Subject: solar robot car for our lending boxes

Hello,

We lend science boxes to primary schools. For the energy box we need a small three-wheeled robot car that runs outdoors on its own solar panel and indoors on one AAA cell. Each car meets a new class every fortnight, so it gets hard use. We would take 2,000 a year.

It runs on smooth, hard, dry floors. In full sun it should do at least 0.5 m/s, and on the cell 0.25 m/s. From either supply it must start by itself on our ramp, which rises 1 in 12. The lesson sheets rate the electrics at 2 V and 0.2 W. Our cells are rechargeable nickel metal hydride, 1.2 V, to IEC R03, at most 10.5 mm across and 44.5 mm long. Bare or pinched wires must not let a cell overheat its leads.

The car's pocket in the box is 150 mm long, 65 mm wide and 85 mm high, and the box's weight limit leaves 75 g for the car with its cell. Teachers want to trim its course by hand, at least 15 degrees each way, and have it stay there. A child's finger pushing sideways on the front wheel with 5 N must not break anything.

Motors will wear out. Our repair bench has a screwdriver and a soldering iron, and must be able to change one without adjusting anything by feel.

We can pay 7 euros a car ex works, and 6,000 euros for all tooling together. The maker is a small plastics workshop. It can't take on a mould for anything larger than a matchbox, and it builds the cars by hand in batches, so nothing should need skilled fitting.

Kind regards,
Head of lending stock

The designer's answer:

**How much push 0.2 W can buy**

The mass limit is 75 g and I plan for 65 g, so the car weighs 0.64 N. The ramp takes a twelfth of that, 0.053 N. For rolling and bearing drag I assume 0.04 N, to be tested. The tyres must therefore pull 0.093 N from rest, on either supply.

Silicon gives about 0.5 V a cell, so 2 V is four strips in series. Each is 39 x 6.5 mm, about 1,010 mm² together. Full sun puts about 1 W on that, so 0.2 W asks for 20% efficiency. That leaves no reserve, but the board stays at 58 x 44 mm.

The motor is a bought N20 with precious-metal brushes, wound for 2 V: 5,000 rpm free, 0.5 mN m and 0.15 A stalled. On the panel's 100 mA it starts with about 0.3 mN m. On the cell it draws 85 mA stalled, which leaves about 0.25 mN m.

The tyres are 32 mm across. With one gear pair of 9 to 40 teeth, passing 90%, the panel gives 0.3 x 4.44 x 0.9 / 16 = 0.075 N, and the car sits still on the ramp. On the cell, one pair would need 0.093 x 16 / (0.25 x 0.9) = 6.6 to 1, a 60-tooth wheel. At module 0.5 that is 31 mm over its teeth and clears the floor by 0.5 mm, with no torque in reserve. So I use two pairs, 9 to 40 and 16 to 40, for 11.1 to 1. At 80% the pull is 0.3 x 8.9 / 16 = 0.17 N on the panel and 0.14 N on the cell.

Free speed at the tyre is 450 rpm, or 0.75 m/s. The level drag takes 0.072 mN m at the motor, 14% of stall, which leaves about 0.65 m/s. On the cell the same sum gives 0.45 x (1 - 0.072 / 0.25) = 0.32 m/s.

**A body without a mould**

A moulded body would be longer than a matchbox, and its tool would take much of the 6,000 euros. Ivory PVC cable trunking of 25 x 16 mm comes as a finished box section with a snap-on lid, so the price settles the layout. The body, floor and fork are cut from it.

I lay the channel upside down. Its web becomes a roof for the brackets, and the open side lets gears and wiring go in from below. A 40-tooth gear reaches 10.5 mm from its shaft and the roof's underside is 11.1 mm up, so the gears just stand inside. The motor doesn't fit beside them: can, cap and shaft are 24 mm long, and the walls are 23.2 mm apart. It hangs crosswise under the floor, which is two lengths of lid with a 9.2 mm gap between them.

The shafts are 2 mm stainless wire in 2.1 mm holes straight through the 0.9 mm walls. The rear wheels put about 0.5 N on two holes of 1.8 mm² each, 0.14 MPa, so bushes would be money for nothing. Pushed-on collars leave 0.5 mm of end float. The rear axle is knurled under its wheels and gear, with the crests at wire size so that they score no bore. The other two shafts carry no torque and stay plain.

**Gears that nobody has to set**

A tight mesh stalls a car this weak, and a slack one skips. Slotted motor holes would be the usual answer, but they need a fitter's feel, here and again at the repair bench. Instead, a motor stop of PVC strip ties the motor to the channel that carries the countershaft. Two 4 mm keys sit in slots in the channel's lips, and a 4 mm pilot takes the motor's 3.95 mm bush. The pilot is bored after bending, in a jig that holds the plate and keys, so the scatter of a hot bend doesn't reach the gears.

The centres are 12.40 mm, and the pair runs from 12.26 to 12.62. Key play moves them by 0.03 mm, bush play by 0.025, the motor's own bearing by 0.02 and the countershaft's by 0.05, so the worst low case is about 12.28 mm. That leaves the jig less than 0.02 mm on that side, though tooth force and the motor's weight both open the mesh.

A strap cradles the can from below. One M2 screw holds stop, lid and strap together, and epoxy joins the can to both.

Two keepers of PVC strip with a hexagonal hole, cemented under the strap's foot, hold that screw's lock nut from turning. I take the nylon ring's drag as 0.13 N m, to be tested. On the nut's six half flats, one layer would see 130 / (6 x 0.5 x 1.15 x 0.77 x 0.9) = 54 MPa, more than PVC takes. Two layers hold the nut over its full 1.6 mm, at 31 MPa.

**Steering by hand**

Both rear wheels are pressed on one axle. A differential would cost more parts and friction than this motor can spare, and a single driven wheel would pull to one side. The front wheel runs free in a fork cut from the same channel, whose web runs on as a tongue under the front lid. An M2 screw and a spring washer of 25 N clamp it. Two rubbing faces at about 1.8 mm radius, with friction of 0.3, hold some 0.025 N m. The floor can turn the wheel with only a few mN m.

A finger's 5 N at the front axle, 28 mm ahead of the screw, gives 0.14 N m; I take 0.15. That beats the friction, so the fork needs stops. The tongue's end turns up as a tang through a curved slot in the lid and meets its ends at 20 degrees each way. About 6 mm from the screw the force is 25 N on roughly 0.9 mm², near 30 MPa, against about 47 for rigid PVC.

**Panel, cell and wires**

The panel lies on foam tape on a folded strip, and the cell's holder stands on a folded loop across the tail. The cell's middle is about 13 mm behind the rear axle, which helps to put an estimated 80% of the weight on the driven wheels.

I could let the panel charge the cell, but on a sunny windowsill nothing would stop it. A changeover switch picks one source, and a second switch is the on-off. A resettable fuse on the holder's plus eyelet holds 0.4 A and trips at 0.8 A, which is what the 28 AWG leads are good for. A 7 mm PVC cap, grooved for the fuse's leg, is bonded over that eyelet with epoxy. Three leads enter the roof through a countersunk hole, and two leave between the lids to the motor.

**Making and building it**

At 2,000 a year, trunking is sawn and milled, and strip is die-cut, bent hot over formers and drilled in jigs. Of the shop's own parts, only the wheel and three gears are moulded, in acetal. The largest is the wheel, 27.2 mm across.

Holder, brackets and switches go on the channel first, each switch with its leads already soldered. The rear axle and countershaft are pressed through their gears, whose hubs back against the left lip. The rear lid is snapped on and cemented. Lid, fork and strap get their extra layers of PVC first. Lid, fork, front wheel and motor are built up as one front end and snapped on from below. The rear wheels, panel and cell come last.

To change a motor, the bench unsolders two leads, unclips the front end and undoes one screw, while the keepers hold its lock nut. Motor, stop and strap are replaced as one unit, each spare strap with its own keepers, and the keys restore the centres.

**Against the customer's list**

- Pocket: met, at 134 x 58 x 74 mm in 150 x 65 x 85.
- Mass: 65 g by estimate against 75; to be weighed.
- 2 V and 0.2 W: not shown. Strips of 20% only just give it when cool, and sun heats them; the hot panel's output has to be measured, and the strips enlarged if it falls short.
- R03 cell: met by the bought holder, 10.9 x 48.4 mm inside for 10.5 x 44.5 and a spring.
- Speed, 0.65 and 0.32 m/s against 0.5 and 0.25, and the ramp, 0.14 N against 0.093 N at worst: met by calculation; to be tested.
- Trim: met, 20 degrees each way against 15. Whether it stays through a lesson is to be tested.
- 5 N sideways: met by calculation at the axle, not shown for the whole wheel. At the tyre's front edge, 44 mm ahead of the screw, the tang sees 5 x 44 / 6 / 0.9 = 41 MPa, close to PVC's limit before repeated pushes count, so the lid needs a second layer at the slot's ends; to be tested.
- Shorted leads: fused; to be tested. A clip straight across the holder's own eyelets would bypass the fuse. That can burn a child, so the PVC cap covers the plus eyelet and the fuse leg soldered to it. Whether it stays on in hard use is to be tested. A tripped fuse runs hotter than the 75 °C or so that softens PVC, so the cap needs another material.
- Motor change without adjusting by feel: keys and pilot serve it, but the gears' runout and the scatter of the countershaft's holes must still go into the sum, where under 0.02 mm is left; the jig's accuracy is to be tested. With only a screwdriver and a soldering iron: not shown, though no spanner is needed if the keepers hold the lock nut. The 31 MPa leaves out the hole's play, which loads the nut's corners, and the 0.6 mm walls beside it; both have to be worked out. That the keepers outlast the nylon ring's drag is to be tested.
- Mould size: met; the 27.2 mm wheel is about half a matchbox long.
- Hand building without skilled fitting: keys, jigs and press stops serve it; to be tested on a first batch.
- 7 euros a car and 6,000 euros of tooling: not costed. Trunking, strip and only four small moulds serve them. Parts, hand time, moulds and jigs have to be priced before release.

The nose has to be double in a car that gets hard use. Eight newtons straight down on it put 5 N on the front wheel and bend the fork's tongue: 5 x 29 = 145 N mm on a section of 23 x 0.9 mm would be 47 MPa, about all that PVC takes. So a second 0.9 mm layer of PVC is cemented under the tongue and round its bend, and another inside the lid round the screw, where the floor takes 5 x 33 = 165 N mm; the screw is 8 mm long to suit. At twice the thickness the tongue's stress falls to a quarter, 12 MPa. The lid's layer is 15 mm wide, 12.8 mm without the screw's hole, and there it is 165 x 6 / (12.8 x 1.8 x 1.8) = 24 MPa. Hard use as a whole isn't shown: drops and wear have to be worked out, and what gives next is to be tested.

These weak spots stay open until the customer has been asked about them. The strap clears the floor by only 4 mm. With its weight so far back, the car tips at an estimated 22 degrees. The solid axle allows only wide circles, the ends are open to dust, and the panel never charges the cell.

design.py (build123d, millimetres) builds the pieces and their assembly, and ends with product, the parts list, where each made piece names the folder of its shop programs. Its other words: bodies: what moves as one, the first standing still; joins: how the copies of a body hold; joints: a tree, each at 0 in the pose drawn; holds_by: the pair that keeps a setting, or hand, or load; stops: copies that meet at the end of a range; couples: gears, screws, belts and cables; rolls: how it runs on the floor; cables: drawn only; order: each copy with the way it comes from, and how far; show: about six seconds of the product at work; along: threaded on before the wire is fixed; yearly: how many are made in a year; spec: the ratings, loads, sizes and flows of such a product; drives: what moves each axis; tolerances: datums, sizes and fits that matter, by piece. Part 1 of 2:

FILE: design.py
"""PVCBOT 33A: a three-wheeled kit car of PVC trunking that runs on its solar panel or on one AAA cell."""

from math import acos, atan2, cos, degrees, hypot, pi, radians, sin, sqrt, tan

from build123d import *


# Places on the body are (along, left, up) from the middle of the rear axle.

# Trunking: the channel lies upside down, and two lengths of its lid are the floor
WALL = 0.9
HALF = 12.5
ROOF, FLOOR = 12, -4
DECK = FLOOR + WALL  # the channel's lips stand on it
CHANNEL_DEPTH = ROOF - DECK
CREASE_DEPTH, NECK_DEPTH, HOOK_DEPTH = 11.2, 12.4, 13.8
NECK_HALF = 11
HOOK = 0.3  # how far each hook reaches under the lid's barb
LATCH_PLAY = 0.1
RIB_HALF, RIB_HEIGHT, RIB_LEAN = 9.7, 6, 1.2
RIB_KNEE = 4  # each rib bears at the top of the channel's lip, so that it is long enough to spring as the hook passes
LID_GRIP = 0.1  # each rib stands this far into the channel's lip, so that the lid doesn't rattle
NOSE, NOSE_RAKE = 55.3, 17
TAIL, TAIL_RAKE = -12.5, 10
LID_END, REAR_LID_END, REAR_LID_FROM = 27.2, 18, -13
LID_MOUTH, LID_MOUTH_HALF, RIB_CUT_HALF = 30, 9.5, 10.7  # room for the motor stop and the leads
SHAFT_NOTCH, STUB_TOP = 5, -2
GEAR_WINDOW_FROM, GEAR_WINDOW_RIGHT, GEAR_WINDOW_LEFT, GEAR_WINDOW_CORNER = -11, 1.5, 10.4, 1.5
KEY_AT, KEY_WIDTH, KEY_HALF, KEY_PLAY, KEY_SLOT_TOP = 33.5, 4, 11.4, 0.15, -1.5  # the motor stop's two keys, in slots of the channel's lips
CUTTER_R = 1  # milled inside corners
LEAD_HOLE_AT, LEAD_HOLE, LEAD_HOLE_EDGE = 23, 4.5, 0.3

# Shafts and screws
SHAFT_D, SHAFT_CHAMFER = 2, 0.3
AXLE_LENGTH, SHAFT_LENGTH = 54, 33
BEARING_HOLE = 2.1
KNURL_MARGIN = 0.7  # the axle's knurls are cut, so that nothing stands proud of the wire to score a bore or bearing that passes
PRESS, PINION_PRESS = 0.08, 0.05  # a moulded bore is this much under its shaft, as is usual for toy gears and wheels
BORE_LIMITS = (-0.035, 0.03)  # the largest bore still grips the thinnest shaft
LEAD_IN = 0.3
END_FLOAT = 0.5
SCREW_D, SCREW_PITCH, SCREW_HOLE = 2, 0.4, 2.2
HEAD_D, HEAD_HEIGHT = 4, 0.6
NUT_FLATS, NUT_HEIGHT = 4, 1.6
SCREW_LENGTH, SHORT_SCREW_LENGTH, LONG_SCREW_LENGTH = 6, 5, 8
WASHER_D, WASHER_THICKNESS, WAVE_HEIGHT = 5, 0.3, 0.5

# Fork
FORK_ROOT, FORK_BEND = 49.2, 32
FORK_BEND_R = 2 * WALL  # the tongue's doubler bends inside it, at half this radius
DOUBLER_REACH = 6  # that doubler runs on this far under the web, between the cheeks
LID_DOUBLER_FROM, LID_DOUBLER_TO, LID_DOUBLER_WIDTH = 41.5, 50, 15  # ahead of the tang's sweep, and between the lid's ribs
FORK_LENGTH, FORK_RAKE = 36, 13
FORK_AXLE, FORK_AXLE_DEPTH = 31, 4.5
SLOT_FROM, SLOT_HALF = 7.6, 4.5
TIP_CLIP_LENGTH, TIP_HALF = 5, 8.5
CHEEK_FROM, CHEEK_KNEE, CHEEK_HEEL = 1.8, 6.5, 13
TONGUE_LENGTH, TONGUE_HALF = 8.5, 11.5
PIVOT = 45
STEER = 20
TANG_HALF, TANG_NECK, TANG_RISE = 2.5, 0.5, 1.5  # the tongue's end turns up through the lid
GATE_FROM, GATE_TO = 4, 7.7  # radii of the lid's curved slot, whose ends stop that tang

# Wheels and collars
TYRE_BORE, TYRE_CORD = 25, 3
GROOVE_D = 26  # it stretches the O-ring by 4%
TYRE_R = GROOVE_D / 2 + TYRE_CORD
RIM_D, RIM_BORE, WHEEL_WIDTH = 27.2, 21.2, 4
WEB, SPOKE, SPOKE_HEIGHT, SPOKES = 2, 1.2, 3.7, 4
BOSS_D, BOSS_LENGTH = 5, 5.7
REAR_SPOKE_ANGLE, FRONT_SPOKE_ANGLE = 18, 10
COLLAR_D, COLLAR_DISC, COLLAR_HUB_D, COLLAR_LENGTH = 6.2, 2.2, 4, 2.9
COLLAR_FROM = HALF + END_FLOAT / 2
DRAFT = 1

# Gears: 9 to 40 and 16 to 40 teeth, 11.1 to 1 in all
MODULE, PRESSURE_ANGLE, DEDENDUM = 0.5, 20, 1.4
PINION_THINNING, GEAR_THINNING = 0.06, 0.1  # the pinion runs freely, with a contact ratio over 1, at centres from 12.26 to 12.62
PINION_TEETH, PINION_SHIFT, PINION_ADDENDUM, PINION_LENGTH = 9, 0.4, 0.9, 5.5
GEAR_TEETH, SMALL_TEETH = 40, 16
GEAR_FACE, SMALL_FACE, GEAR_HUB_D = 2, 4.5, 4.5
GEAR_RECESS, GEAR_RECESS_D = 0.7, 16
COMPOUND_Y, AXLE_GEAR_Y, PINION_Y = 9, 5.8, 9.5  # their left faces
HUB_Y = NECK_HALF - WALL - END_FLOAT  # both hubs reach to the left lip, which stops them on an anvil while their shafts are pressed in
COMPOUND_HUB, AXLE_GEAR_LENGTH = HUB_Y - COMPOUND_Y, HUB_Y - AXLE_GEAR_Y + GEAR_FACE
COUNTERSHAFT = MODULE * (GEAR_TEETH + SMALL_TEETH) / 2
MESH_SET = 0.05  # the motor stands this much closer, since its weight and the tooth force open the mesh again
MOTOR_CENTRES = MODULE * ((GEAR_TEETH + PINION_TEETH) / 2 + PINION_SHIFT) - MESH_SET
RATIO = GEAR_TEETH / PINION_TEETH * GEAR_TEETH / SMALL_TEETH

# Motor, size N20, with its stop and strap
MOTOR_D, MOTOR_FLATS, CAN_LENGTH, CAP_LENGTH = 12, 10, 13.5, 1.5
MOTOR_SHAFT_D, MOTOR_FACE_Y = 1, 0.5
MOTOR_SWING, MOTOR_ROLL = 22.5, 8
MOTOR_X = COUNTERSHAFT + MOTOR_CENTRES * sin(radians(MOTOR_SWING))
MOTOR_Z = -MOTOR_CENTRES * cos(radians(MOTOR_SWING))
TAG_SPACING, TAG_LENGTH = 7.5, 2
BUSH_D, BUSH_LENGTH, PILOT_HOLE = 3.95, 0.7, 4
PRONG_SPAN, PRONG_LENGTH, CRIMP_WIDTH = 2.8, 1.4, 1.2
STOP_RIGHT, STOP_LENGTH, STOP_BEND = -8.5, 11, 72
STOP_GAP = 0.3  # between its leg and the can, filled with epoxy
PLATE_END, PLATE_HALF, RELIEF = 37, 9.4, 0.5  # the stop's foot is a plate against the ends of the lid's ribs; it leaves the channel's lips room to spring in as the lid snaps on
FLANGE_FROM, FLANGE_RING, FLANGE_UNDER = 2.5, 4, 1.3  # the stop's flange takes the motor's face and bush
STRAP_WIDTH, STRAP_Y, STRAP_SCREW = 7, -3.5, 34.3
STRAP_HEEL_R, STRAP_KNEE, STRAP_KNEE_R = 3, 70, 5.5
STRAP_WRAP, STRAP_TIP, STRAP_GAP = 130, 1, 0.04  # the gap round the can is for the epoxy
KEEPER_LENGTH, KEEPER_PLAY = 5.3, 0.1  # two keepers under the strap's foot hold its lock nut from turning

# Brackets of PVC strip
BRACKET_WIDTH, BRACKET_R = 16, 1.2
PANEL_FOOT_FROM, PANEL_FOOT_TO, PANEL_SCREW = 26.7, 55, 37.5
PANEL_LEG, PANEL_SLOPE, PANEL_KNEE_R = 7.8, 40, 2
PANEL_ARM = 42
LOOP_AT, LOOP_HEIGHT, LOOP_TOP_HALF, LOOP_LEAN = -3.5, 11.4, 7.4, 30
LOOP_LAP, LAP_GAP = 3.5, 0.04  # each foot runs past the middle, and one lies on the other

# Solar panel
PANEL_LENGTH, PANEL_WIDTH, PANEL_THICKNESS, PANEL_FROM = 44, 58, 1.6, 8
CELL_STRIPS, STRIP_LENGTH, STRIP_WIDTH, STRIP_PITCH, STRIP_THICKNESS = 4, 39, 6.5, 8.8, 0.2
FINGER_PITCH, FINGER_LENGTH, FINGER_WIDTH, FINGER_HEIGHT = 2.3, 37.5, 0.3, 0.1
PAD_PLACES, PAD_D, PAD_HEIGHT = [(-4, 12), (-4, -12)], 3, 0.5  # plus and minus
TAPE_LENGTH, TAPE_WIDTH, TAPE_THICKNESS, TAPE_CORNER, TAPE_FROM = 30, 14, 1, 1, 10

# Cell holder, bought with its contacts, for an IEC R03 (AAA) cell of 10.5 x 44.5 at most
HOLDER_AT, HOLDER_LENGTH, HOLDER_HALF = -5.3, 52, 6.5
HOLDER_FLOOR, HOLDER_END, HOLDER_ROOM = 1.3, 1.8, 5.45
END_HEIGHT, END_CORNER, END_RAMP = 13.3, 4.5, 0.7
CELL_AXIS, CELL_D, CELL_LENGTH = 7.3, 10.3, 44.3
SIDE_HEIGHT, EAR_HEIGHT, EAR_TOP_HALF, EAR_GRIP_HALF = 7.8, 11.5, 5.7, 4.35
EAR_FROM, EAR_TO, EAR_RAMP = 5, 22.3, 2.8
WINDOW_HALF, SADDLE_WIDTH = 3.2, 1
HOLDER_SCREW = 1.5
EYELET_D, EYELET_BORE, EYELET_FLANGE_D, EYELET_ROLL_D, EYELET_FLANGE = 2.5, 1.9, 6, 4.4, 0.3
EYELET_HOLE = 2.6
DISH_D, DISH_DEPTH = 6.4, 0.3
CORNER_HOLE, CORNER_HOLE_Y, CORNER_HOLE_Z = 1.5, 4, 2.8
SPRING_D, SPRING_WIRE, SPRING_COILS = 8, 0.5, 4
SPRING_TIP_D, SPRING_FREE = 3.8, 11  # its last turn lies within the R03's least minus contact of 4.3
SPRING_SEAT_D, SPRING_SEAT = 8.4, EYELET_FLANGE + SPRING_WIRE
SPRING_FITTED = HOLDER_LENGTH - 2 * HOLDER_END + SPRING_SEAT - CELL_LENGTH

# Resettable fuse, on the holder's plus eyelet
FUSE_D, FUSE_THICKNESS, FUSE_PITCH, FUSE_WIRE, FUSE_LEG = 7.4, 3.1, 5.1, 0.5, 6.5
FUSE_Y, FUSE_Z = 5, 3.3
EYELET_CAP_D, CAP_GROOVE, CAP_GROOVE_DEPTH = 7, 1.5, 0.6  # the groove has room for the fuse's leg and its solder

# Slide switches, SS12D00
SWITCH_LENGTH, SWITCH_SIDE, SWITCH_TRAVEL = 8.6, 3.7, 2
KNOB_SIDE, KNOB_LENGTH = 1.5, 4
PIN_PITCH, PIN_LENGTH = 2.5, 3
POWER_SWITCH_AT, SELECTOR_AT = TAIL, LOOP_AT - BRACKET_WIDTH / 2  # each is glued flush with a rear edge

LEAD_D = 1.2
SPLICE_AT, SPLICE_D, SPLICE_LENGTH = (33, -3, 6.5), 2.8, 6

# The body pitches up until the front wheel stands level with the rear ones.
FRONT_X = FORK_ROOT + FORK_AXLE * cos(radians(FORK_BEND)) - FORK_AXLE_DEPTH * sin(radians(FORK_BEND))
FRONT_Z = FLOOR - FORK_AXLE * sin(radians(FORK_BEND)) - FORK_AXLE_DEPTH * cos(radians(FORK_BEND))
PITCH = degrees(atan2(-FRONT_Z, FRONT_X))
WHEELBASE = hypot(FRONT_X, FRONT_Z)


def tan_of(angle):
    return tan(radians(angle))


def setback(angle, radius):
    """From a bend's corner to where its arc begins."""
    return radius * tan_of(abs(angle) / 2)


def over_motor(gap, level):
    """Where a plane that leans like the motor's stop, gap from the motor's axis, meets that level."""
    return MOTOR_X + (gap + (level - MOTOR_Z) * cos(radians(STOP_BEND))) / sin(radians(STOP_BEND))


LID_NOSE = NOSE - (ROOF - FLOOR) * tan_of(NOSE_RAKE)
# On the motor stop's leg, places are (down the leg, toward the motor) from the corner of its bend.
LEG_CORNER = over_motor(MOTOR_D / 2 + STOP_GAP, DECK + WALL)
PILOT = ((LEG_CORNER - MOTOR_X) * cos(radians(STOP_BEND)) + (DECK + WALL - MOTOR_Z) * sin(radians(STOP_BEND)), MOTOR_D / 2 + STOP_GAP)
LEG_LEFT = MOTOR_FACE_Y - WALL - RELIEF
FLANGE_TO, FLANGE_REACH = PILOT[0] + FLANGE_UNDER, PILOT[1] + FLANGE_RING
LEG = Plane((PLATE_END - LEG_CORNER, 0, 0), x_dir=(cos(radians(STOP_BEND)), 0, sin(radians(STOP_BEND))), z_dir=(0, 1, 0))
ON_END = (Align.CENTER, Align.CENTER, Align.MIN)
HANGING = (Align.CENTER, Align.CENTER, Align.MAX)


def gate_end(behind, side):
    """A point on the side of the fork's tang, so far behind the pivot, at full lock."""
    at = Vector(-behind, TANG_HALF).rotate(Axis.Z, -STEER)
    return at.X, side * at.Y


def both_sides(points):
    """Closes a half outline about its first coordinate's zero."""
    return [*points, *[(-a, b) for a, b in reversed(points)]]


# Sections

def channel_outline(top):
    """The channel's corners in (left, up): web, walls, and necked lips that end in hooks."""
    inner, foot = NECK_HALF - WALL, top - CHANNEL_DEPTH
    return both_sides([
        (HALF - WALL, top - WALL), (HALF - WALL, top - CREASE_DEPTH + WALL / 2), (inner, top - NECK_DEPTH + WALL / 2),
        (inner, foot), (NECK_HALF, foot), (NECK_HALF + HOOK, foot + HOOK), (NECK_HALF + HOOK, top - HOOK_DEPTH),
        (NECK_HALF, top - HOOK_DEPTH), (NECK_HALF, top - NECK_DEPTH), (HALF, top - CREASE_DEPTH), (HALF, top)])


def channel_section(top):
    with BuildSketch() as section:
        Polygon(*channel_outline(top), align=None)
        fillet(section.vertices().group_by(Axis.Y)[-1], WALL)
    return section.sketch


def lid_section():
    """Across the lid, in (left, up): floor, two lips whose barbs lie over the channel's hooks, and two ribs that press the channel against them."""
    barb, rib_top = NECK_HALF, FLOOR + RIB_HEIGHT
    knee_half, rib_knee = NECK_HALF - WALL + LID_GRIP, FLOOR + RIB_KNEE
    with BuildSketch() as section:
        Polygon(*both_sides([
            (HALF, FLOOR), (HALF, ROOF - CREASE_DEPTH - 4 * LATCH_PLAY), (HALF - 2 * LATCH_PLAY, ROOF - CREASE_DEPTH - 4 * LATCH_PLAY),
            (barb, ROOF - NECK_DEPTH - LATCH_PLAY), (barb, ROOF - HOOK_DEPTH + LATCH_PLAY / 2), (HALF - WALL, ROOF - HOOK_DEPTH + LATCH_PLAY / 2), (HALF - WALL, DECK),
            (RIB_HALF, DECK), (knee_half, rib_knee), (knee_half - RIB_LEAN, rib_top), (knee_half - RIB_LEAN - WALL, rib_top),
            (knee_half - WALL, rib_knee), (RIB_HALF - WALL, DECK)]), align=None)
        fillet(section.vertices().group_by(Axis.Y)[0], WALL / 2)
    return section.sketch


def strip_section(runs):
    """A bent strip seen edge on, from the origin along +x. runs: (flat, bend, inner radius); a positive bend folds up."""
    at, heading, under, upper = Vector(0, 0), 0, [], []
    for flat, bend, radius in runs:
        way, up = Vector(1, 0).rotate(Axis.Z, heading), Vector(0, 1).rotate(Axis.Z, heading)
        end = at + way * flat
        under.append((at, end))
        upper.append((at + up * WALL, end + up * WALL))
        at = end
        if bend:
            centre = Axis(end + up * (radius + WALL if bend > 0 else -radius), (0, 0, 1))
            for side, start in ((under, end), (upper, end + up * WALL)):
                side.append([centre.position + (start - centre.position).rotate(Axis.Z, bend * part) for part in (0, 0.5, 1)])
            at, heading = under[-1][-1], heading + bend
    with BuildSketch() as section:
        with BuildLine():
            for points in (*under, *upper, (under[0][0], upper[0][0]), (under[-1][-1], upper[-1][-1])):
                Line(*points) if len(points) == 2 else ThreePointArc(*points)
        make_face()
    return section.sketch


def gear_section(teeth, shift=0, addendum=1, thinning=GEAR_THINNING):
    """Involute teeth, the first on +x."""
    angle, pitch_r = radians(PRESSURE_ANGLE), MODULE * teeth / 2
    base_r, tip_r, root_r = pitch_r * cos(angle), pitch_r + MODULE * (addendum + shift), pitch_r + MODULE * (shift - DEDENDUM)
    thickness = MODULE * (pi / 2 + 2 * shift * tan(angle)) - thinning

    def flank(r, side, turn=0):
        roll = acos(min(base_r / r, 1))
        a = turn + side * (thickness / 2 / pitch_r + tan(angle) - angle - tan(roll) + roll)
        return r * cos(a), r * sin(a)

    foot_r = max(base_r, root_r)
    radii = [foot_r + (tip_r - foot_r) * (k / 5) ** 1.5 for k in range(6)]
    with BuildLine(mode=Mode.PRIVATE) as tooth:
        for side in (-1, 1):
            Spline(*[flank(r, side) for r in radii])
            if foot_r > root_r:
                Line(flank(root_r, side), flank(foot_r, side))
        RadiusArc(flank(tip_r, -1), flank(tip_r, 1), -tip_r)
        RadiusArc(flank(root_r, 1), flank(root_r, -1, 2 * pi / teeth), -root_r)
    with BuildSketch() as section:
        make_face([edge.rotate(Axis.Z, 360 * k / teeth) for k in range(teeth) for edge in tooth.edges()])
    return section.sketch


def press_bore(shaft_d, length, press=PRESS):
    """Half of a press bore along z, with a lead-in at each end; it is revolved."""
    r = (shaft_d - press) / 2
    with BuildSketch(Plane.XZ) as section:
        Polygon((0, 0), (r + LEAD_IN, 0), (r, LEAD_IN), (r, length - LEAD_IN), (r + LEAD_IN, length), (0, length), align=None)
    return section.sketch


def motor_section(inset=0):
    with BuildSketch() as section:
        Circle(MOTOR_D / 2 - inset)
        Rectangle(MOTOR_D, MOTOR_FLATS - 2 * inset, mode=Mode.INTERSECT)
    return section.sketch


# Pieces of trunking

def make_channel():
    depth, slot = ROOF - FLOOR, (KEY_WIDTH + KEY_PLAY) / 2
    with BuildPart() as channel:
        with BuildSketch(Plane.YZ.offset(TAIL)):
            add(channel_section(ROOF))
        extrude(amount=NOSE - TAIL)
        with BuildSketch(Plane.XZ):  # raked ends
            Polygon((TAIL, ROOF), (TAIL + depth * tan_of(TAIL_RAKE), FLOOR), (LID_NOSE, FLOOR), (NOSE, ROOF), align=None)
        extrude(amount=2 * HALF, both=True, mode=Mode.INTERSECT)
        with BuildSketch(Plane.XZ):  # a slot with a lead-in in each lip, for the motor stop's keys
            Polygon(*[(KEY_AT + x, z) for x, z in both_sides([(slot + LEAD_IN, DECK), (slot, DECK + LEAD_IN), (slot, KEY_SLOT_TOP)])], align=None)
        extrude(amount=2 * HALF, both=True, mode=Mode.SUBTRACT)
        with BuildSketch(Plane.XZ):  # bearings of axle and countershaft
            with Locations((0, 0), (COUNTERSHAFT, 0)):
                Circle(BEARING_HOLE / 2)
        extrude(amount=2 * HALF, both=True, mode=Mode.SUBTRACT)
        with Locations((LOOP_AT, 0, ROOF), (PANEL_SCREW, 0, ROOF)):
            Hole(SCREW_HOLE / 2, 2 * WALL)
        with Locations((LEAD_HOLE_AT, 0, ROOF)):  # countersunk, so that it doesn't chafe the leads
            CounterSinkHole(LEAD_HOLE / 2, LEAD_HOLE / 2 + LEAD_HOLE_EDGE, 2 * WALL, 90)
    return channel.part


def make_lid():
    with BuildPart() as lid:
        with BuildSketch(Plane.YZ.offset(LID_END)):
            add(lid_section())
        extrude(amount=NOSE - LID_END)
        split(bisect_by=Plane((LID_NOSE, 0, FLOOR), z_dir=(-1, 0, tan_of(NOSE_RAKE))))
        for level, end, half in ((DECK, PLATE_END, RIB_CUT_HALF), (FLOOR, LID_MOUTH, LID_MOUTH_HALF)):  # ribs and floor are cut back for the motor stop
            with BuildSketch(Plane((LID_END, 0, level))):
                RectangleRounded(2 * (end - LID_END), 2 * half, CUTTER_R)
            extrude(amount=RIB_HEIGHT, mode=Mode.SUBTRACT)
        with BuildSketch(Plane((PIVOT, 0, FLOOR))) as gate:  # the steering's slot
            Circle(GATE_TO)
            Circle(GATE_FROM, mode=Mode.SUBTRACT)
            Polygon(gate_end(0, 1), gate_end(2 * GATE_TO, 1), gate_end(2 * GATE_TO, -1), gate_end(0, -1), align=None, mode=Mode.INTERSECT)
            fillet([v for v in gate.vertices() if abs(v.Y) > CUTTER_R], CUTTER_R)
        extrude(amount=WALL, mode=Mode.SUBTRACT)
        with Locations((PIVOT, 0, DECK), (STRAP_SCREW, STRAP_Y, DECK)):
            Hole(SCREW_HOLE / 2, WALL)
    return lid.part


def make_rear_lid():
    length = REAR_LID_END - REAR_LID_FROM
    with BuildPart() as lid:
        with BuildSketch(Plane.YZ.offset(REAR_LID_FROM)):
            add(lid_section())
        extrude(amount=length)
        with BuildSketch(Plane.XZ):  # lips and ribs are cut down under the axle, and from the countershaft on
            for x, width in ((0, SHAFT_NOTCH), (COUNTERSHAFT, length)):
                with Locations((x - SHAFT_NOTCH / 2, STUB_TOP)):
                    Rectangle(width, RIB_HEIGHT, align=(Align.MIN, Align.MIN))
        extrude(amount=2 * HALF, both=True, mode=Mode.SUBTRACT)
        with BuildSketch(Plane((GEAR_WINDOW_FROM, GEAR_WINDOW_RIGHT, FLOOR))):  # the gears' window
            RectangleRounded(2 * length, GEAR_WINDOW_LEFT - GEAR_WINDOW_RIGHT, GEAR_WINDOW_CORNER, align=(Align.MIN, Align.MIN))
        extrude(amount=RIB_HEIGHT, mode=Mode.SUBTRACT)
    return lid.part


def make_fork(bent=True):
    """x runs along the web from the corner of the tongue's bend; the web's top is z = 0."""
    bend_from = setback(FORK_BEND, FORK_BEND_R + WALL)
    allowance, flat = radians(FORK_BEND) * (FORK_BEND_R + WALL / 2), TONGUE_LENGTH + TANG_NECK - bend_from
    runs = [(WALL, FORK_BEND, FORK_BEND_R), (flat, -90, WALL), (TANG_RISE, 0, 0)]
    if not bent:
        runs = [(sum(run + radians(abs(bend)) * (radius + WALL / 2) for run, bend, radius in runs), 0, 0)]
    tongue = Plane.XY.rotated((0, -FORK_BEND, 0)) if bent else Plane((2 * bend_from - allowance, 0, 0))
    with BuildPart() as fork:
        with BuildSketch(Plane.YZ):
            add(channel_section(0))
        extrude(amount=FORK_LENGTH)
        with BuildSketch(Plane.XZ):  # cheeks
            Polygon((bend_from + WALL, 0), (bend_from + WALL, -WALL), (CHEEK_FROM, -WALL), (CHEEK_KNEE, -CREASE_DEPTH), (CHEEK_HEEL, -CHANNEL_DEPTH),
                    (FORK_LENGTH - CHANNEL_DEPTH * tan_of(FORK_RAKE), -CHANNEL_DEPTH), (FORK_LENGTH, 0), align=None)
            with Locations((FORK_AXLE, -FORK_AXLE_DEPTH)):
                Circle(BEARING_HOLE / 2, mode=Mode.SUBTRACT)
        extrude(amount=2 * HALF, both=True, mode=Mode.INTERSECT)
        with BuildSketch() as slot:  # the wheel's slot, with clipped tips
            Polygon(*[(x, y) for y, x in both_sides([(TIP_HALF, FORK_LENGTH), (SLOT_HALF, FORK_LENGTH - TIP_CLIP_LENGTH), (SLOT_HALF, SLOT_FROM)])], align=None)
            fillet(slot.vertices().group_by(Axis.X)[0], CUTTER_R)
        extrude(amount=WALL, both=True, mode=Mode.SUBTRACT)
        with BuildSketch(Plane((bend_from + WALL, 0, 0), x_dir=(-1, 0, 0), z_dir=(0, -1, 0))):  # tongue, and the tang at its end
            add(strip_section(runs))
        extrude(amount=TONGUE_HALF, both=True)
        with BuildSketch(tongue.offset(-WALL)):
            for side in (1, -1):
                corners = [(-2 * WALL, TONGUE_HALF), (-2 * TONGUE_LENGTH, TONGUE_HALF), (-2 * TONGUE_LENGTH, TANG_HALF), (-TONGUE_LENGTH, TANG_HALF)]
                Polygon(*[(x, side * y) for x, y in corners][::side], align=None)
            with Locations((PIVOT - FORK_ROOT, 0)):
                Circle(SCREW_HOLE / 2)
        extrude(amount=3 * WALL + TANG_RISE, mode=Mode.SUBTRACT)
    return fork.part


# Pieces of strip: each starts at the origin, underside on z = 0, and runs along +x

def panel_bracket_runs():
    foot, knee = setback(90, BRACKET_R + WALL), setback(90 - PANEL_SLOPE, PANEL_KNEE_R + WALL)
    return [(PANEL_FOOT_TO - PANEL_FOOT_FROM - foot, 90, BRACKET_R), (PANEL_LEG - foot - knee, 90 - PANEL_SLOPE, PANEL_KNEE_R), (PANEL_ARM - knee, 0, 0)]


def battery_bracket_runs():
    """A loop whose second foot laps over the first."""
    low, high = setback(90 + LOOP_LEAN, BRACKET_R + WALL), setback(90 - LOOP_LEAN, BRACKET_R + WALL)
    first, second = LOOP_HEIGHT, LOOP_HEIGHT - WALL - LAP_GAP
    return [(LOOP_LAP + LOOP_TOP_HALF + first * tan_of(LOOP_LEAN) - low, 90 + LOOP_LEAN, BRACKET_R),
            (first / cos(radians(LOOP_LEAN)) - low - high, 90 - LOOP_LEAN, BRACKET_R),
            (2 * (LOOP_TOP_HALF - high), 90 - LOOP_LEAN, BRACKET_R),
            (second / cos(radians(LOOP_LEAN)) - low - high, 90 + LOOP_LEAN, BRACKET_R),
            (LOOP_LAP + LOOP_TOP_HALF + second * tan_of(LOOP_LEAN) - low, 0, 0)]


def stop_runs():
    heel = setback(STOP_BEND, 2 * WALL)
    return [(PLATE_END - LEG_CORNER - heel, STOP_BEND, WALL), (FLANGE_TO - heel, 0, 0)]


def stop_plate():
    """The corners of the stop's plate with its two keys, from the right rear round the front to the left rear."""
    rear, key = stop_runs()[0][0] - RELIEF, PLATE_END - KEY_AT
    left = [(0, PLATE_HALF), (key - KEY_WIDTH / 2, PLATE_HALF), (key - KEY_WIDTH / 2, KEY_HALF), (key + KEY_WIDTH / 2, KEY_HALF),
            (key + KEY_WIDTH / 2, PLATE_HALF), (rear, PLATE_HALF)]
    return [*[(x, -y) for x, y in reversed(left)], *left]


def stop_flange():
    """The corners of the flange's free edges: a gusset from the top of the leg, that ends round the motor's bush."""
    return [(FLANGE_FROM, WALL + RELIEF), (PILOT[0] - FLANGE_RING, FLANGE_REACH - FLANGE_RING / 2), (PILOT[0] - FLANGE_RING / 2, FLANGE_REACH), (FLANGE_TO, FLANGE_REACH)]


def strap_runs():
    """Foot, a leg in front of the stop, a knee, and a cradle round the motor."""
    gap, wrap_r, knee, lean = PILOT[1] + WALL + STRAP_GAP, MOTOR_D / 2 + STRAP_GAP, radians(STRAP_KNEE), radians(STOP_BEND)
    corner, heel = over_motor(gap, FLOOR), setback(STOP_BEND, STRAP_HEEL_R + WALL)
    to_axis = (corner - MOTOR_X) * cos(lean) + (FLOOR - MOTOR_Z) * sin(lean)
    past_axis = (wrap_r - STRAP_KNEE_R - (gap - STRAP_KNEE_R) * cos(knee)) / sin(knee)
    return [(PLATE_END - corner - heel, STOP_BEND, STRAP_HEEL_R), (to_axis + past_axis - heel, -STRAP_KNEE, STRAP_KNEE_R),
            ((gap - STRAP_KNEE_R) * sin(knee) - past_axis * cos(knee), -STRAP_WRAP, wrap_r), (STRAP_TIP, 0, 0)]


def make_panel_bracket():
    with BuildPart() as bracket:
        with BuildSketch(Plane.XZ):
            add(strip_section(panel_bracket_runs()))
        extrude(amount=BRACKET_WIDTH / 2, both=True)
        with Locations((PANEL_SCREW - PANEL_FOOT_FROM, 0, WALL)):
            Hole(SCREW_HOLE / 2, WALL)
    return bracket.part


def make_battery_bracket():
    with BuildPart() as bracket:
        with BuildSketch(Plane.XZ):
            add(strip_section(battery_bracket_runs()))
        extrude(amount=BRACKET_WIDTH / 2, both=True)
        with Locations((LOOP_LAP, 0, 2 * WALL + LAP_GAP), (LOOP_LAP, HOLDER_SCREW - LOOP_AT, LOOP_HEIGHT)):  # through both feet, and for the holder
            Hole(SCREW_HOLE / 2, 3 * WALL)
    return bracket.part


def make_motor_stop():
    """It ties the motor to the channel that carries the countershaft: keys at one end, the pilot for the motor's bush at the other."""
    with BuildPart() as stop:
        with BuildSketch(Plane.XZ.offset(-LEG_LEFT)):  # leg
            add(strip_section(stop_runs()))
        extrude(amount=LEG_LEFT - STOP_RIGHT)
        with BuildSketch(Plane(LEG.origin, x_dir=LEG.x_dir, z_dir=-LEG.y_dir)):  # its slanted end
            Polygon((STOP_LENGTH, STOP_RIGHT), (FLANGE_TO, STOP_RIGHT), (FLANGE_TO, LEG_LEFT), align=None)
        extrude(amount=WALL, mode=Mode.SUBTRACT)
        with BuildSketch():  # plate
            Polygon(*stop_plate()[::-1], align=None)
        extrude(amount=WALL)
        with BuildSketch(Plane(LEG.from_local_coords((FLANGE_FROM, 0, LEG_LEFT)), x_dir=LEG.z_dir, z_dir=LEG.x_dir)):  # the flange's bend
            add(strip_section([(RELIEF, -90, WALL), (RELIEF, 0, 0)]))
        extrude(amount=FLANGE_TO - FLANGE_FROM)
        with BuildSketch(LEG.offset(MOTOR_FACE_Y)):  # flange, with a pilot that is open below for the motor's shaft
            Polygon((FLANGE_TO, WALL + RELIEF), *stop_flange()[::-1], align=None)
            with Locations(PILOT):
                Circle(PILOT_HOLE / 2, mode=Mode.SUBTRACT)
        extrude(amount=WALL)
        with Locations((PLATE_END - STRAP_SCREW, STRAP_Y, WALL)):
            Hole(SCREW_HOLE / 2, WALL)
    return stop.part


def make_motor_strap():
    with BuildPart() as strap:
        with BuildSketch(Plane.XZ):
            add(strip_section(strap_runs()))
        extrude(amount=STRAP_WIDTH / 2, both=True)
        with Locations((PLATE_END - STRAP_SCREW, 0, WALL)):
            Hole(SCREW_HOLE / 2, WALL)
    return strap.part


def make_nut_keeper():
    """Its longer side lies across the strap, and so do two corners of the nut."""
    with BuildPart() as keeper:
        with BuildSketch():
            Rectangle(STRAP_WIDTH, KEEPER_LENGTH)
            RegularPolygon((NUT_FLATS + KEEPER_PLAY) / 2, 6, major_radius=False, mode=Mode.SUBTRACT)
        extrude(amount=WALL)
    return keeper.part


def make_tongue_doubler():
    """It lies under the fork's web and tongue, and is drawn in the fork's place."""
    bend_from = setback(FORK_BEND, FORK_BEND_R + WALL)
    with BuildPart() as doubler:
        with BuildSketch(Plane((DOUBLER_REACH, 0, -WALL), x_dir=(-1, 0, 0), z_dir=(0, -1, 0))):
            add(strip_section([(DOUBLER_REACH - bend_from, FORK_BEND, FORK_BEND_R - WALL), (TONGUE_LENGTH, 0, 0)]))
        extrude(amount=HALF, both=True)
        with BuildSketch(Plane.XY.rotated((0, -FORK_BEND, 0))):  # the tongue's outline
            Polygon(*[(x, y) for y, x in both_sides([(TONGUE_HALF, DOUBLER_REACH), (TONGUE_HALF, -2 * WALL), (TANG_HALF, -TONGUE_LENGTH)])], align=None)
            with Locations((PIVOT - FORK_ROOT, 0)):
                Circle(SCREW_HOLE / 2, mode=Mode.SUBTRACT)
        extrude(amount=2 * DOUBLER_REACH, both=True, mode=Mode.INTERSECT)
    return doubler.part


def make_lid_doubler():
    """The steering's screw goes through the origin."""
    with BuildPart() as doubler:
        with BuildSketch():
            with Locations(((LID_DOUBLER_FROM + LID_DOUBLER_TO) / 2 - PIVOT, 0)):
                Rectangle(LID_DOUBLER_TO - LID_DOUBLER_FROM, LID_DOUBLER_WIDTH)
            Circle(SCREW_HOLE / 2, mode=Mode.SUBTRACT)
        extrude(amount=WALL)
    return doubler.part


def make_eyelet_cap():
    """It insulates the plus eyelet and the fuse's leg, and is cut out round the fuse."""
    with BuildPart() as cap:
        with BuildSketch():
            Circle(EYELET_CAP_D / 2)
            with Locations((CELL_AXIS - FUSE_Z, FUSE_Y)):
                Circle(FUSE_D / 2 + LATCH_PLAY, mode=Mode.SUBTRACT)
        extrude(amount=WALL)
        with Locations((CELL_AXIS - FUSE_Z - FUSE_PITCH / 2, FUSE_Y - FUSE_LEG - LEAD_IN, 0)):  # groove for the leg
            Box(CAP_GROOVE, EYELET_CAP_D, CAP_GROOVE_DEPTH, align=(Align.CENTER, Align.MIN, Align.MIN), mode=Mode.SUBTRACT)
    return cap.part


def make_tape_pad():
    with BuildPart() as pad:
        with BuildSketch():
            RectangleRounded(TAPE_LENGTH, TAPE_WIDTH, TAPE_CORNER)
        extrude(amount=TAPE_THICKNESS)
    return pad.part


# Mouldings: round ones stand on z = 0

def make_wheel():
    with BuildPart() as wheel:
        with BuildSketch(Plane.XZ) as section:
            Polygon((0, 0), (RIM_D / 2, 0), (RIM_D / 2, WHEEL_WIDTH), (RIM_BORE / 2, WHEEL_WIDTH),
                    (RIM_BORE / 2 - (WHEEL_WIDTH - WEB) * tan_of(DRAFT), WEB), (BOSS_D / 2 + (BOSS_LENGTH - WEB) * tan_of(DRAFT), WEB),
                    (BOSS_D / 2, BOSS_LENGTH), (0, BOSS_LENGTH), align=None)
            fillet([v for v in section.vertices() if v.X > 0 and v.X < RIM_D / 2 - LEAD_IN], LEAD_IN)
            with Locations(((GROOVE_D + TYRE_CORD) / 2, WHEEL_WIDTH / 2)):  # the tyre's groove
                Circle(TYRE_CORD / 2, mode=Mode.SUBTRACT)
        revolve(axis=Axis.Z)
        with BuildSketch(Plane.XY.offset(WEB)):
            with PolarLocations((RIM_BORE + BOSS_D) / 4, SPOKES):
                Rectangle((RIM_BORE - BOSS_D) / 2 + SPOKE, SPOKE)
        extrude(amount=SPOKE_HEIGHT - WEB, taper=DRAFT)
        revolve(press_bore(SHAFT_D, BOSS_LENGTH), axis=Axis.Z, mode=Mode.SUBTRACT)
    return wheel.part


def make_pinion():
    with BuildPart() as pinion:
        extrude(gear_section(PINION_TEETH, PINION_SHIFT, PINION_ADDENDUM, PINION_THINNING), amount=PINION_LENGTH, dir=(0, 0, 1))
        revolve(press_bore(MOTOR_SHAFT_D, PINION_LENGTH, PINION_PRESS), axis=Axis.Z, mode=Mode.SUBTRACT)
    return pinion.part


def gear_recess(face=0):
    """The section of the recess between hub and rim; it is revolved."""
    with BuildSketch(Plane.XZ) as section:
        with Locations((GEAR_HUB_D / 2, face)):
            Rectangle((GEAR_RECESS_D - GEAR_HUB_D) / 2, GEAR_RECESS, align=(Align.MIN, Align.MIN))
        fillet(section.vertices().group_by(Axis.Y)[-1], GEAR_RECESS / 2)
    return section.sketch


def make_compound_gear():
    with BuildPart() as gear:
        with BuildSketch(Plane.XY.offset(COMPOUND_HUB)):
            add(gear_section(GEAR_TEETH))
        extrude(amount=GEAR_FACE, dir=(0, 0, 1))
        with BuildSketch(Plane.XY.offset(COMPOUND_HUB + GEAR_FACE)):
            add(gear_section(SMALL_TEETH, thinning=PINION_THINNING))
        extrude(amount=SMALL_FACE, dir=(0, 0, 1))
        Cylinder(GEAR_HUB_D / 2, COMPOUND_HUB, align=ON_END)
        revolve(gear_recess(COMPOUND_HUB), axis=Axis.Z, mode=Mode.SUBTRACT)
        revolve(press_bore(SHAFT_D, COMPOUND_HUB + GEAR_FACE + SMALL_FACE), axis=Axis.Z, mode=Mode.SUBTRACT)
    return gear.part


def make_axle_gear():
    with BuildPart() as gear:
        extrude(gear_section(GEAR_TEETH), amount=GEAR_FACE, dir=(0, 0, 1))
        with BuildSketch(Plane.XY.offset(GEAR_FACE)):
            Circle(GEAR_HUB_D / 2)
        extrude(amount=AXLE_GEAR_LENGTH - GEAR_FACE, taper=DRAFT)
        revolve(gear_recess(), axis=Axis.Z, mode=Mode.SUBTRACT)
        revolve(press_bore(SHAFT_D, AXLE_GEAR_LENGTH), axis=Axis.Z, mode=Mode.SUBTRACT)
    return gear.part


# Steel

def shaft(length):
    with BuildPart() as rod:
        Cylinder(SHAFT_D / 2, length)
        chamfer(rod.edges().filter_by(GeomType.CIRCLE), SHAFT_CHAMFER)
    return rod.part


def make_rear_axle():
    return shaft(AXLE_LENGTH)  # knurled under both wheels and the gear, which carry its torque


def make_shaft():
    return shaft(SHAFT_LENGTH)  # plain, since neither countershaft nor front axle carries torque


# Bought parts

def make_screw(length):
    with BuildPart() as screw:
        Cylinder(HEAD_D / 2, HEAD_HEIGHT, align=ON_END)
        fillet(screw.edges().filter_by(GeomType.CIRCLE).sort_by(Axis.Z)[-1], HEAD_HEIGHT / 2)
        Cylinder(SCREW_D / 2, length, align=HANGING)
        chamfer(screw.edges().filter_by(GeomType.CIRCLE).sort_by(Axis.Z)[0], SCREW_PITCH / 2)
        with BuildSketch(Plane.XY.offset(HEAD_HEIGHT)):  # cross recess
            Rectangle(2.2, 0.5)
            Rectangle(0.5, 2.2)
        extrude(amount=-0.5, mode=Mode.SUBTRACT)
    return screw.part


def make_nut():
    with BuildPart() as nut:
        with BuildSketch():
            RegularPolygon(NUT_FLATS / 2, 6, major_radius=False)
            Circle(SCREW_D / 2, mode=Mode.SUBTRACT)
        extrude(amount=NUT_HEIGHT)
    return nut.part


def make_lock_nut():
    with BuildPart() as nut:
        add(make_nut())
        with BuildSketch(Plane.XY.offset(NUT_HEIGHT)):  # nylon ring
            Circle(1.8)
            Circle(SCREW_D / 2, mode=Mode.SUBTRACT)
        extrude(amount=0.6)
    return nut.part


def make_washer(height):
    with BuildPart() as washer:
        Cylinder(WASHER_D / 2, height, align=ON_END)
        Hole(SCREW_HOLE / 2)
    return washer.part


def make_tyre():
    """As it sits, stretched into its groove."""
    with BuildPart() as tyre:
        Torus((GROOVE_D + TYRE_CORD) / 2, TYRE_CORD / 2)
    return tyre.part


def make_collar():
    with BuildPart() as collar:
        Cylinder(COLLAR_D / 2, COLLAR_DISC, align=ON_END)
        fillet(collar.edges().filter_by(GeomType.CIRCLE).sort_by(Axis.Z)[0], LEAD_IN)
        Cylinder(COLLAR_HUB_D / 2, COLLAR_LENGTH, align=ON_END)
        revolve(press_bore(SHAFT_D, COLLAR_LENGTH), axis=Axis.Z, mode=Mode.SUBTRACT)
    return collar.part


def holder_windows():
    """The four rooms under the holder's ears, open through its floor."""
    grip_z = CELL_AXIS + sqrt(HOLDER_ROOM ** 2 - EAR_GRIP_HALF ** 2)
    with BuildPart() as windows:
        with BuildSketch(Plane.YZ):
            Polygon((WINDOW_HALF, 0), (HOLDER_ROOM + CELL_AXIS * tan_of(DRAFT), 0), (HOLDER_ROOM, SIDE_HEIGHT), (EAR_GRIP_HALF, grip_z), align=None)
        extrude(amount=EAR_TO)
        with BuildSketch(Plane.XZ):
            Polygon((EAR_FROM - grip_z * tan_of(DRAFT), 0), (EAR_TO, 0), (EAR_TO - grip_z * tan_of(DRAFT), grip_z), (EAR_FROM, grip_z), align=None)
        extrude(amount=HOLDER_HALF, both=True, mode=Mode.INTERSECT)
        mirror(about=Plane.XZ)
        mirror(about=Plane.YZ)
    return windows.part


def holder_end_holes(seat_d, seat):
    """What the end wall at +x has cut from it: the eyelet's hole in its dish, the seat that sinks its flange flush, and a hole in each lower corner."""
    with BuildPart() as holes:
        with BuildSketch(Plane.YZ.offset(HOLDER_LENGTH / 2)):
            with Locations((0, CELL_AXIS)):
                Circle(EYELET_HOLE / 2)
            with Locations((CORNER_HOLE_Y, CORNER_HOLE_Z), (-CORNER_HOLE_Y, CORNER_HOLE_Z)):
                Circle(CORNER_HOLE / 2)
        extrude(amount=-HOLDER_END - LATCH_PLAY)
        with BuildSketch(Plane.YZ.offset(HOLDER_LENGTH / 2)):
            with Locations((0, CELL_AXIS)):
                Circle(DISH_D / 2)
        extrude(amount=-DISH_DEPTH, taper=45)
        with BuildSketch(Plane.YZ.offset(HOLDER_LENGTH / 2 - HOLDER_END)):
            with Locations((0, CELL_AXIS)):
                Circle(seat_d / 2)
        extrude(amount=seat)
    return holes.part


def make_cell_holder():
    end, inside = HOLDER_LENGTH / 2, HOLDER_LENGTH / 2 - HOLDER_END
    grip_z = CELL_AXIS + sqrt(HOLDER_ROOM ** 2 - EAR_GRIP_HALF ** 2)
    waist = HOLDER_HALF - SIDE_HEIGHT * tan_of(DRAFT)
    with BuildPart() as holder:
        with BuildSketch(Plane.YZ):  # floor and sides, with ears that close over the cell
            Polygon(*both_sides([(HOLDER_HALF, 0), (waist, SIDE_HEIGHT), (EAR_TOP_HALF, EAR_HEIGHT), (EAR_TOP_HALF - 2 * LEAD_IN, EAR_HEIGHT),
                                 (EAR_GRIP_HALF, grip_z), (HOLDER_ROOM, SIDE_HEIGHT), (HOLDER_ROOM - CELL_AXIS * tan_of(DRAFT), HOLDER_FLOOR)]), align=None)
        extrude(amount=end, both=True)
        with BuildSketch(Plane.XZ) as ears:
            Polygon(*both_sides([(end, 0), (end, SIDE_HEIGHT), (EAR_TO - LEAD_IN, SIDE_HEIGHT), (EAR_TO - 3 * LEAD_IN, EAR_HEIGHT),
                                 (EAR_FROM + EAR_RAMP, EAR_HEIGHT), (EAR_FROM, SIDE_HEIGHT)]), align=None)
            fillet(ears.vertices().group_by(Axis.Y)[-1], HOLDER_END)
        extrude(amount=HOLDER_HALF, both=True, mode=Mode.INTERSECT)
        add(holder_windows(), mode=Mode.SUBTRACT)
        with BuildPart():  # end walls, with a ramp at the top that leads the cell in
            with BuildSketch(Plane.YZ.offset(end)) as wall:
                Polygon(*both_sides([(HOLDER_HALF, 0), (HOLDER_HALF - END_HEIGHT * tan_of(DRAFT), END_HEIGHT)]), align=None)
                fillet(wall.vertices().group_by(Axis.Y)[-1], END_CORNER)
            extrude(amount=-HOLDER_END)
            split(bisect_by=Plane((inside + END_RAMP, 0, END_HEIGHT), z_dir=(2, 0, -1)))
            mirror(about=Plane.YZ)
        add(holder_end_holes(EYELET_FLANGE_D, EYELET_FLANGE), mode=Mode.SUBTRACT)
        add(holder_end_holes(SPRING_SEAT_D, SPRING_SEAT), rotation=(0, 0, 180), mode=Mode.SUBTRACT)
        with BuildSketch(Plane.YZ):  # a saddle under the cell
            with Locations((0, HOLDER_FLOOR)):
                Rectangle(2 * WINDOW_HALF, CELL_AXIS / 4, align=(Align.CENTER, Align.MIN))
            with Locations((0, CELL_AXIS)):
                Circle(CELL_D / 2, mode=Mode.SUBTRACT)
        extrude(amount=SADDLE_WIDTH / 2, both=True)
        with Locations((HOLDER_SCREW - HOLDER_AT, 0, HOLDER_FLOOR)):
            Hole(SCREW_HOLE / 2, HOLDER_FLOOR)
    return holder.part


def make_cell_spring():
    """Conical, as fitted: a flat spiral that the minus eyelet rivets to the wall, the coils, and a flat half turn for the cell."""
    steps, points = 12, []
    for k in range(round(steps * (SPRING_COILS + 1.5)) + 1):
        spread, risen = min(k / steps, 1), min(max((k / steps - 1) / SPRING_COILS, 0), 1)
        outside = SPRING_TIP_D + (SPRING_D - SPRING_TIP_D) * (spread - risen ** 2)
        points.append(Vector((outside - SPRING_WIRE) / 2, 0, SPRING_WIRE / 2 + (SPRING_FITTED - SPRING_WIRE) * risen).rotate(Axis.Z, 360 * k / steps))
    with BuildPart() as spring:
        with BuildLine():
            coil = Spline(*points)
        with BuildSketch(Plane(coil @ 0, z_dir=coil % 0)):
            Circle(SPRING_WIRE / 2)
        sweep(is_frenet=True)
    return spring.part


def make_cell():
    with BuildPart() as cell:
        Cylinder(CELL_D / 2, CELL_LENGTH - 1.2, align=ON_END)
        fillet(cell.edges().filter_by(GeomType.CIRCLE), 0.5)
        Cylinder(1.85, CELL_LENGTH, align=ON_END)
    return cell.part


def make_eyelet():
    """As set through the holder's end wall: the contact flange's face is z = 0, and the split roll lies outside."""
    with BuildPart() as eyelet:
        Cylinder(EYELET_FLANGE_D / 2, EYELET_FLANGE, align=ON_END)
        with BuildSketch(Plane.XY.offset(HOLDER_END - DISH_DEPTH)):
            Circle(EYELET_ROLL_D / 2)
            with PolarLocations(EYELET_ROLL_D / 2, 4):
                Rectangle(EYELET_ROLL_D - EYELET_D - LEAD_IN, LEAD_IN, mode=Mode.SUBTRACT)
        extrude(amount=EYELET_FLANGE)
        Cylinder(EYELET_D / 2, HOLDER_END - DISH_DEPTH, align=ON_END)
        Hole(EYELET_BORE / 2)
    return eyelet.part


def cap_prongs():
    """At each side of the motor, two prongs of the cap, with a crimped tab of the can between them."""
    with BuildSketch(Plane.XY.offset(-CAN_LENGTH)) as prongs:
        Rectangle(2 * MOTOR_D, PRONG_SPAN)
        Rectangle(2 * MOTOR_D, CRIMP_WIDTH, mode=Mode.SUBTRACT)
        Circle(MOTOR_D / 2, mode=Mode.INTERSECT)
        Circle(MOTOR_D / 2 - 1, mode=Mode.SUBTRACT)
    return prongs.sketch


def make_motor_can():
    """The front face is z = 0, and the shaft points to +z."""
    with BuildPart() as can:
        extrude(motor_section(), amount=-CAN_LENGTH)
        fillet(can.faces().sort_by(Axis.Z)[-1].edges(), 0.6)
        with BuildSketch(Plane.XY.offset(-0.5)):
            add(motor_section(0.5))
        extrude(amount=-CAN_LENGTH, mode=Mode.SUBTRACT)
        with BuildSketch(Plane.XY.offset(-2)):  # two magnets
            add(motor_section(0.5))
            Circle(4.1, mode=Mode.SUBTRACT)
            Rectangle(4, MOTOR_D, mode=Mode.SUBTRACT)
        extrude(amount=-8)
        extrude(cap_prongs(), amount=PRONG_LENGTH, mode=Mode.SUBTRACT)
        with GridLocations(9, 1, 2, 1):  # fixing holes
            Hole(0.7, 0.5)
        with Locations((MOTOR_D / 2 + 0.4, 0, -1.6), (-MOTOR_D / 2 - 0.4, 0, -1.6)):  # dimples that stop the magnets
            Sphere(0.7, mode=Mode.SUBTRACT)
        Hole(MOTOR_SHAFT_D / 2 + 0.02)
    return can.part


def make_motor_bush():
    with BuildPart() as bush:
        Cylinder(BUSH_D / 2, BUSH_LENGTH, align=ON_END)
        chamfer(bush.edges().filter_by(GeomType.CIRCLE).sort_by(Axis.Z)[-1], LEAD_IN / 2)
        Hole(MOTOR_SHAFT_D / 2 + 0.02)
    return bush.part


def make_motor_cap():
    back = -CAN_LENGTH - CAP_LENGTH
    with BuildPart() as cap:
        with BuildSketch(Plane.XY.offset(-CAN_LENGTH)):
            add(motor_section())
        extrude(amount=-CAP_LENGTH)
        fillet(cap.faces().sort_by(Axis.Z)[0].edges(), 0.4)
        with BuildSketch(Plane.XY.offset(-CAN_LENGTH)):  # spigot
            add(motor_section(0.5))
            Circle(3, mode=Mode.SUBTRACT)
        extrude(amount=PRONG_LENGTH)
        extrude(cap_prongs(), amount=PRONG_LENGTH)
        with Locations((0, 0, back)):  # rear bush, with its dimple
            Cylinder(2.2, 0.6, align=HANGING)
        with Locations((0, 0, back - 0.6)):
            Cylinder(0.8, 0.2, align=ON_END, mode=Mode.SUBTRACT)
        with Locations((0, 0, -CAN_LENGTH)):
            Hole(MOTOR_SHAFT_D / 2 + 0.02, CAP_LENGTH)
    return cap.part


def make_motor_tag():
    with BuildPart() as tag:
        with BuildSketch(Plane.YZ):
            with Locations((0, -TAG_LENGTH / 2)):
                Rectangle(1.6, TAG_LENGTH)
                Circle(0.35, mode=Mode.SUBTRACT)
        extrude(amount=0.15, both=True)
    return tag.part


def make_motor_rotor():
    with BuildPart() as rotor:
        with BuildSketch(Plane.XY.offset(-3)):  # three laminated poles
            Circle(3.9)
            Circle(3.3, mode=Mode.SUBTRACT)
            with PolarLocations(3.6, 3, 60):
                Rectangle(2, 1.2, mode=Mode.SUBTRACT)
            with PolarLocations(1.75, 3):
                Rectangle(3.5, 1)
        extrude(amount=-6)
        with BuildSketch(Plane.XY.offset(-1.8)):  # their windings
            with PolarLocations(1.9, 3):
                RectangleRounded(2, 2.6, 0.6)
        extrude(amount=-8.4)
        with Locations((0, 0, -10.6)):  # commutator
            Cylinder(1.1, 2.7, align=HANGING)
        with Locations((0, 0, PINION_Y - MOTOR_FACE_Y)):
            Cylinder(MOTOR_SHAFT_D / 2, PINION_Y - MOTOR_FACE_Y + CAN_LENGTH + CAP_LENGTH - 0.2, align=HANGING)
    return rotor.part


def make_panel_board():
    """The back is z = 0, and +x points down the slope."""
    with BuildPart() as board:
        Box(PANEL_LENGTH, PANEL_WIDTH, PANEL_THICKNESS, align=ON_END)
        with BuildSketch(Plane.XY.offset(PANEL_THICKNESS)):
            with GridLocations(STRIP_PITCH, 1, CELL_STRIPS, 1):
                Rectangle(STRIP_WIDTH, STRIP_LENGTH)
        extrude(amount=-STRIP_THICKNESS, mode=Mode.SUBTRACT)
    return board.part


def make_solar_cell():
    with BuildPart() as cell:
        Box(STRIP_WIDTH, STRIP_LENGTH, STRIP_THICKNESS, align=HANGING)
        with BuildSketch():  # three collecting fingers and their bus bar
            with GridLocations(FINGER_PITCH, 1, 3, 1):
                Rectangle(FINGER_WIDTH, FINGER_LENGTH)
            with Locations((0, FINGER_LENGTH / 2)):
                Rectangle(2 * FINGER_PITCH + FINGER_WIDTH, FINGER_WIDTH)
        extrude(amount=FINGER_HEIGHT)
    return cell.part


def make_solder_pad():
    with BuildPart() as pad:
        Cylinder(PAD_D / 2, PAD_HEIGHT, align=HANGING)
    return pad.part


def make_switch_case():
    """The face is z = 0, and the knob slides along y."""
    with BuildPart() as case:
        Box(SWITCH_SIDE, SWITCH_LENGTH, SWITCH_SIDE, align=HANGING)
        Box(KNOB_SIDE + 0.1, KNOB_SIDE + SWITCH_TRAVEL, KNOB_SIDE, align=HANGING, mode=Mode.SUBTRACT)
        with Locations((0, 0, -SWITCH_SIDE)):
            with GridLocations(1, PIN_PITCH, 1, 3):
                Box(0.4, 0.6, PIN_LENGTH, align=HANGING)
    return case.part


def make_switch_knob():
    with BuildPart() as knob:
        with BuildSketch(Plane.XY.offset(-KNOB_SIDE)):
            Rectangle(KNOB_SIDE, KNOB_SIDE)
        extrude(amount=KNOB_SIDE + KNOB_LENGTH)
    return knob.part


def make_fuse():
    """A dipped disc on z = 0, with a leg toward -y from each face."""
    with BuildPart() as fuse:
        Cylinder(FUSE_D / 2, FUSE_THICKNESS, align=ON_END)
        fillet(fuse.edges().filter_by(GeomType.CIRCLE), FUSE_WIRE)
        with BuildSketch(Plane.XZ):
            with Locations((-FUSE_PITCH / 2, FUSE_WIRE / 2), (FUSE_PITCH / 2, FUSE_THICKNESS - FUSE_WIRE)):
                Circle(FUSE_WIRE / 2)
        extrude(amount=FUSE_LEG)
    return fuse.part


def make_splice():
    with BuildPart() as splice:
        Cylinder(SPLICE_D / 2, SPLICE_LENGTH)
    return splice.part

# Places

BODY = Pos(0, 0, TYRE_R) * Rot(0, -PITCH, 0)
TO_RIGHT, TO_LEFT, FORWARD, BACKWARD, OVER = Rot(90, 0, 0), Rot(-90, 0, 0), Rot(0, 90, 0), Rot(0, -90, 0), Rot(0, 180, 0)
FORK = BODY * Pos(FORK_ROOT, 0, FLOOR) * Rot(0, FORK_BEND, 0)
REAR, COUNTER, FRONT = Pos(0, 0, TYRE_R), BODY * Pos(COUNTERSHAFT, 0, 0), Pos(WHEELBASE, 0, TYRE_R)
MOTOR = BODY * Pos(MOTOR_X, MOTOR_FACE_Y, MOTOR_Z) * Rot(0, -MOTOR_ROLL, 0) * TO_LEFT
PINION = BODY * Pos(MOTOR_X, PINION_Y, MOTOR_Z) * TO_RIGHT * Rot(0, 0, 90 + MOTOR_SWING)
WHEELS = [*[REAR * Rot(0, -REAR_SPOKE_ANGLE, 0) * turn * Pos(0, 0, AXLE_LENGTH / 2 - BOSS_LENGTH) for turn in (TO_RIGHT, TO_LEFT)],
          FRONT * Rot(0, -FRONT_SPOKE_ANGLE, 0) * TO_LEFT * Pos(0, 0, -WHEEL_WIDTH / 2)]
COLLARS = [at * turn * Pos(0, 0, -COLLAR_FROM - COLLAR_LENGTH) for at in (REAR, COUNTER, FRONT) for turn in (TO_LEFT, TO_RIGHT)]
SLOPE = BODY * Pos(PANEL_FOOT_TO, 0, ROOF + PANEL_LEG) * Rot(0, PANEL_SLOPE, 0)
PANEL = SLOPE * Pos(-PANEL_FROM - PANEL_LENGTH / 2, 0, TAPE_THICKNESS)
STRIPS = [PANEL * Pos(0, 0, PANEL_THICKNESS) * place for place in GridLocations(STRIP_PITCH, 1, CELL_STRIPS, 1).locations]
LOOP_TOP = ROOF + LOOP_HEIGHT
HOLDER = BODY * Pos(HOLDER_AT, 0, LOOP_TOP)
EYELETS = [HOLDER * Pos(0, 0, CELL_AXIS) * turn * Pos(0, 0, HOLDER_LENGTH / 2 - HOLDER_END) for turn in (BACKWARD, FORWARD)]
SPRING = HOLDER * Pos(HOLDER_END - SPRING_SEAT - HOLDER_LENGTH / 2, 0, CELL_AXIS) * FORWARD
FUSE = HOLDER * Pos(HOLDER_LENGTH / 2, FUSE_Y, FUSE_Z) * FORWARD
SWITCHES = [BODY * Pos(at, 0, under - WALL - SWITCH_SIDE / 2) * BACKWARD for at, under in ((POWER_SWITCH_AT, ROOF), (SELECTOR_AT, LOOP_TOP))]
TAGS = [MOTOR * Pos(side * TAG_SPACING / 2, 0, -CAN_LENGTH - CAP_LENGTH) for side in (1, -1)]
PADS = [PANEL * Pos(*place) for place in PAD_PLACES]
# Each screw's seat, and what it grips
FORK_BOLT = (BODY * Pos(PIVOT, 0, DECK + WALL), 4 * WALL + WASHER_THICKNESS + WAVE_HEIGHT)
STRAP_BOLT = (BODY * Pos(STRAP_SCREW, STRAP_Y, DECK + WALL) * Rot(0, 0, 90), 3 * WALL)  # turned, so that the nut fits its keepers
PANEL_BOLT = (BODY * Pos(PANEL_SCREW, 0, ROOF - WALL - WAVE_HEIGHT) * OVER, 2 * WALL + WAVE_HEIGHT)
LOOP_BOLT = (BODY * Pos(LOOP_AT, 0, ROOF - WALL) * OVER, 3 * WALL + LAP_GAP)
HOLDER_BOLT = (BODY * Pos(HOLDER_SCREW, 0, LOOP_TOP + HOLDER_FLOOR), HOLDER_FLOOR + WALL)

if __name__ == "__main__":
    wheel, tyre, collar, short_shaft = make_wheel(), make_tyre(), make_collar(), make_shaft()
    assembly = Compound(children=[
        BODY * make_channel(),  # Channel-1
        BODY * make_lid(),  # Lid-1
        BODY * make_rear_lid(),  # Rear lid-1
        FORK * make_fork(),  # Fork-1
        FORK * make_tongue_doubler(),  # Tongue doubler-1
        BODY * Pos(PIVOT, 0, DECK) * make_lid_doubler(),  # Lid doubler-1
        BODY * Pos(PANEL_FOOT_FROM, 0, ROOF) * make_panel_bracket(),  # Panel bracket-1
        BODY * Pos(LOOP_AT, LOOP_LAP, ROOF) * Rot(0, 0, -90) * make_battery_bracket(),  # Battery bracket-1
        BODY * Pos(PLATE_END, 0, DECK + WALL) * OVER * make_motor_stop(),  # Motor stop-1
        BODY * Pos(PLATE_END, STRAP_Y, FLOOR) * OVER * make_motor_strap(),  # Motor strap-1
        *[STRAP_BOLT[0] * Pos(0, 0, -STRAP_BOLT[1] - layer * WALL) * make_nut_keeper() for layer in (1, 2)],  # Nut keeper
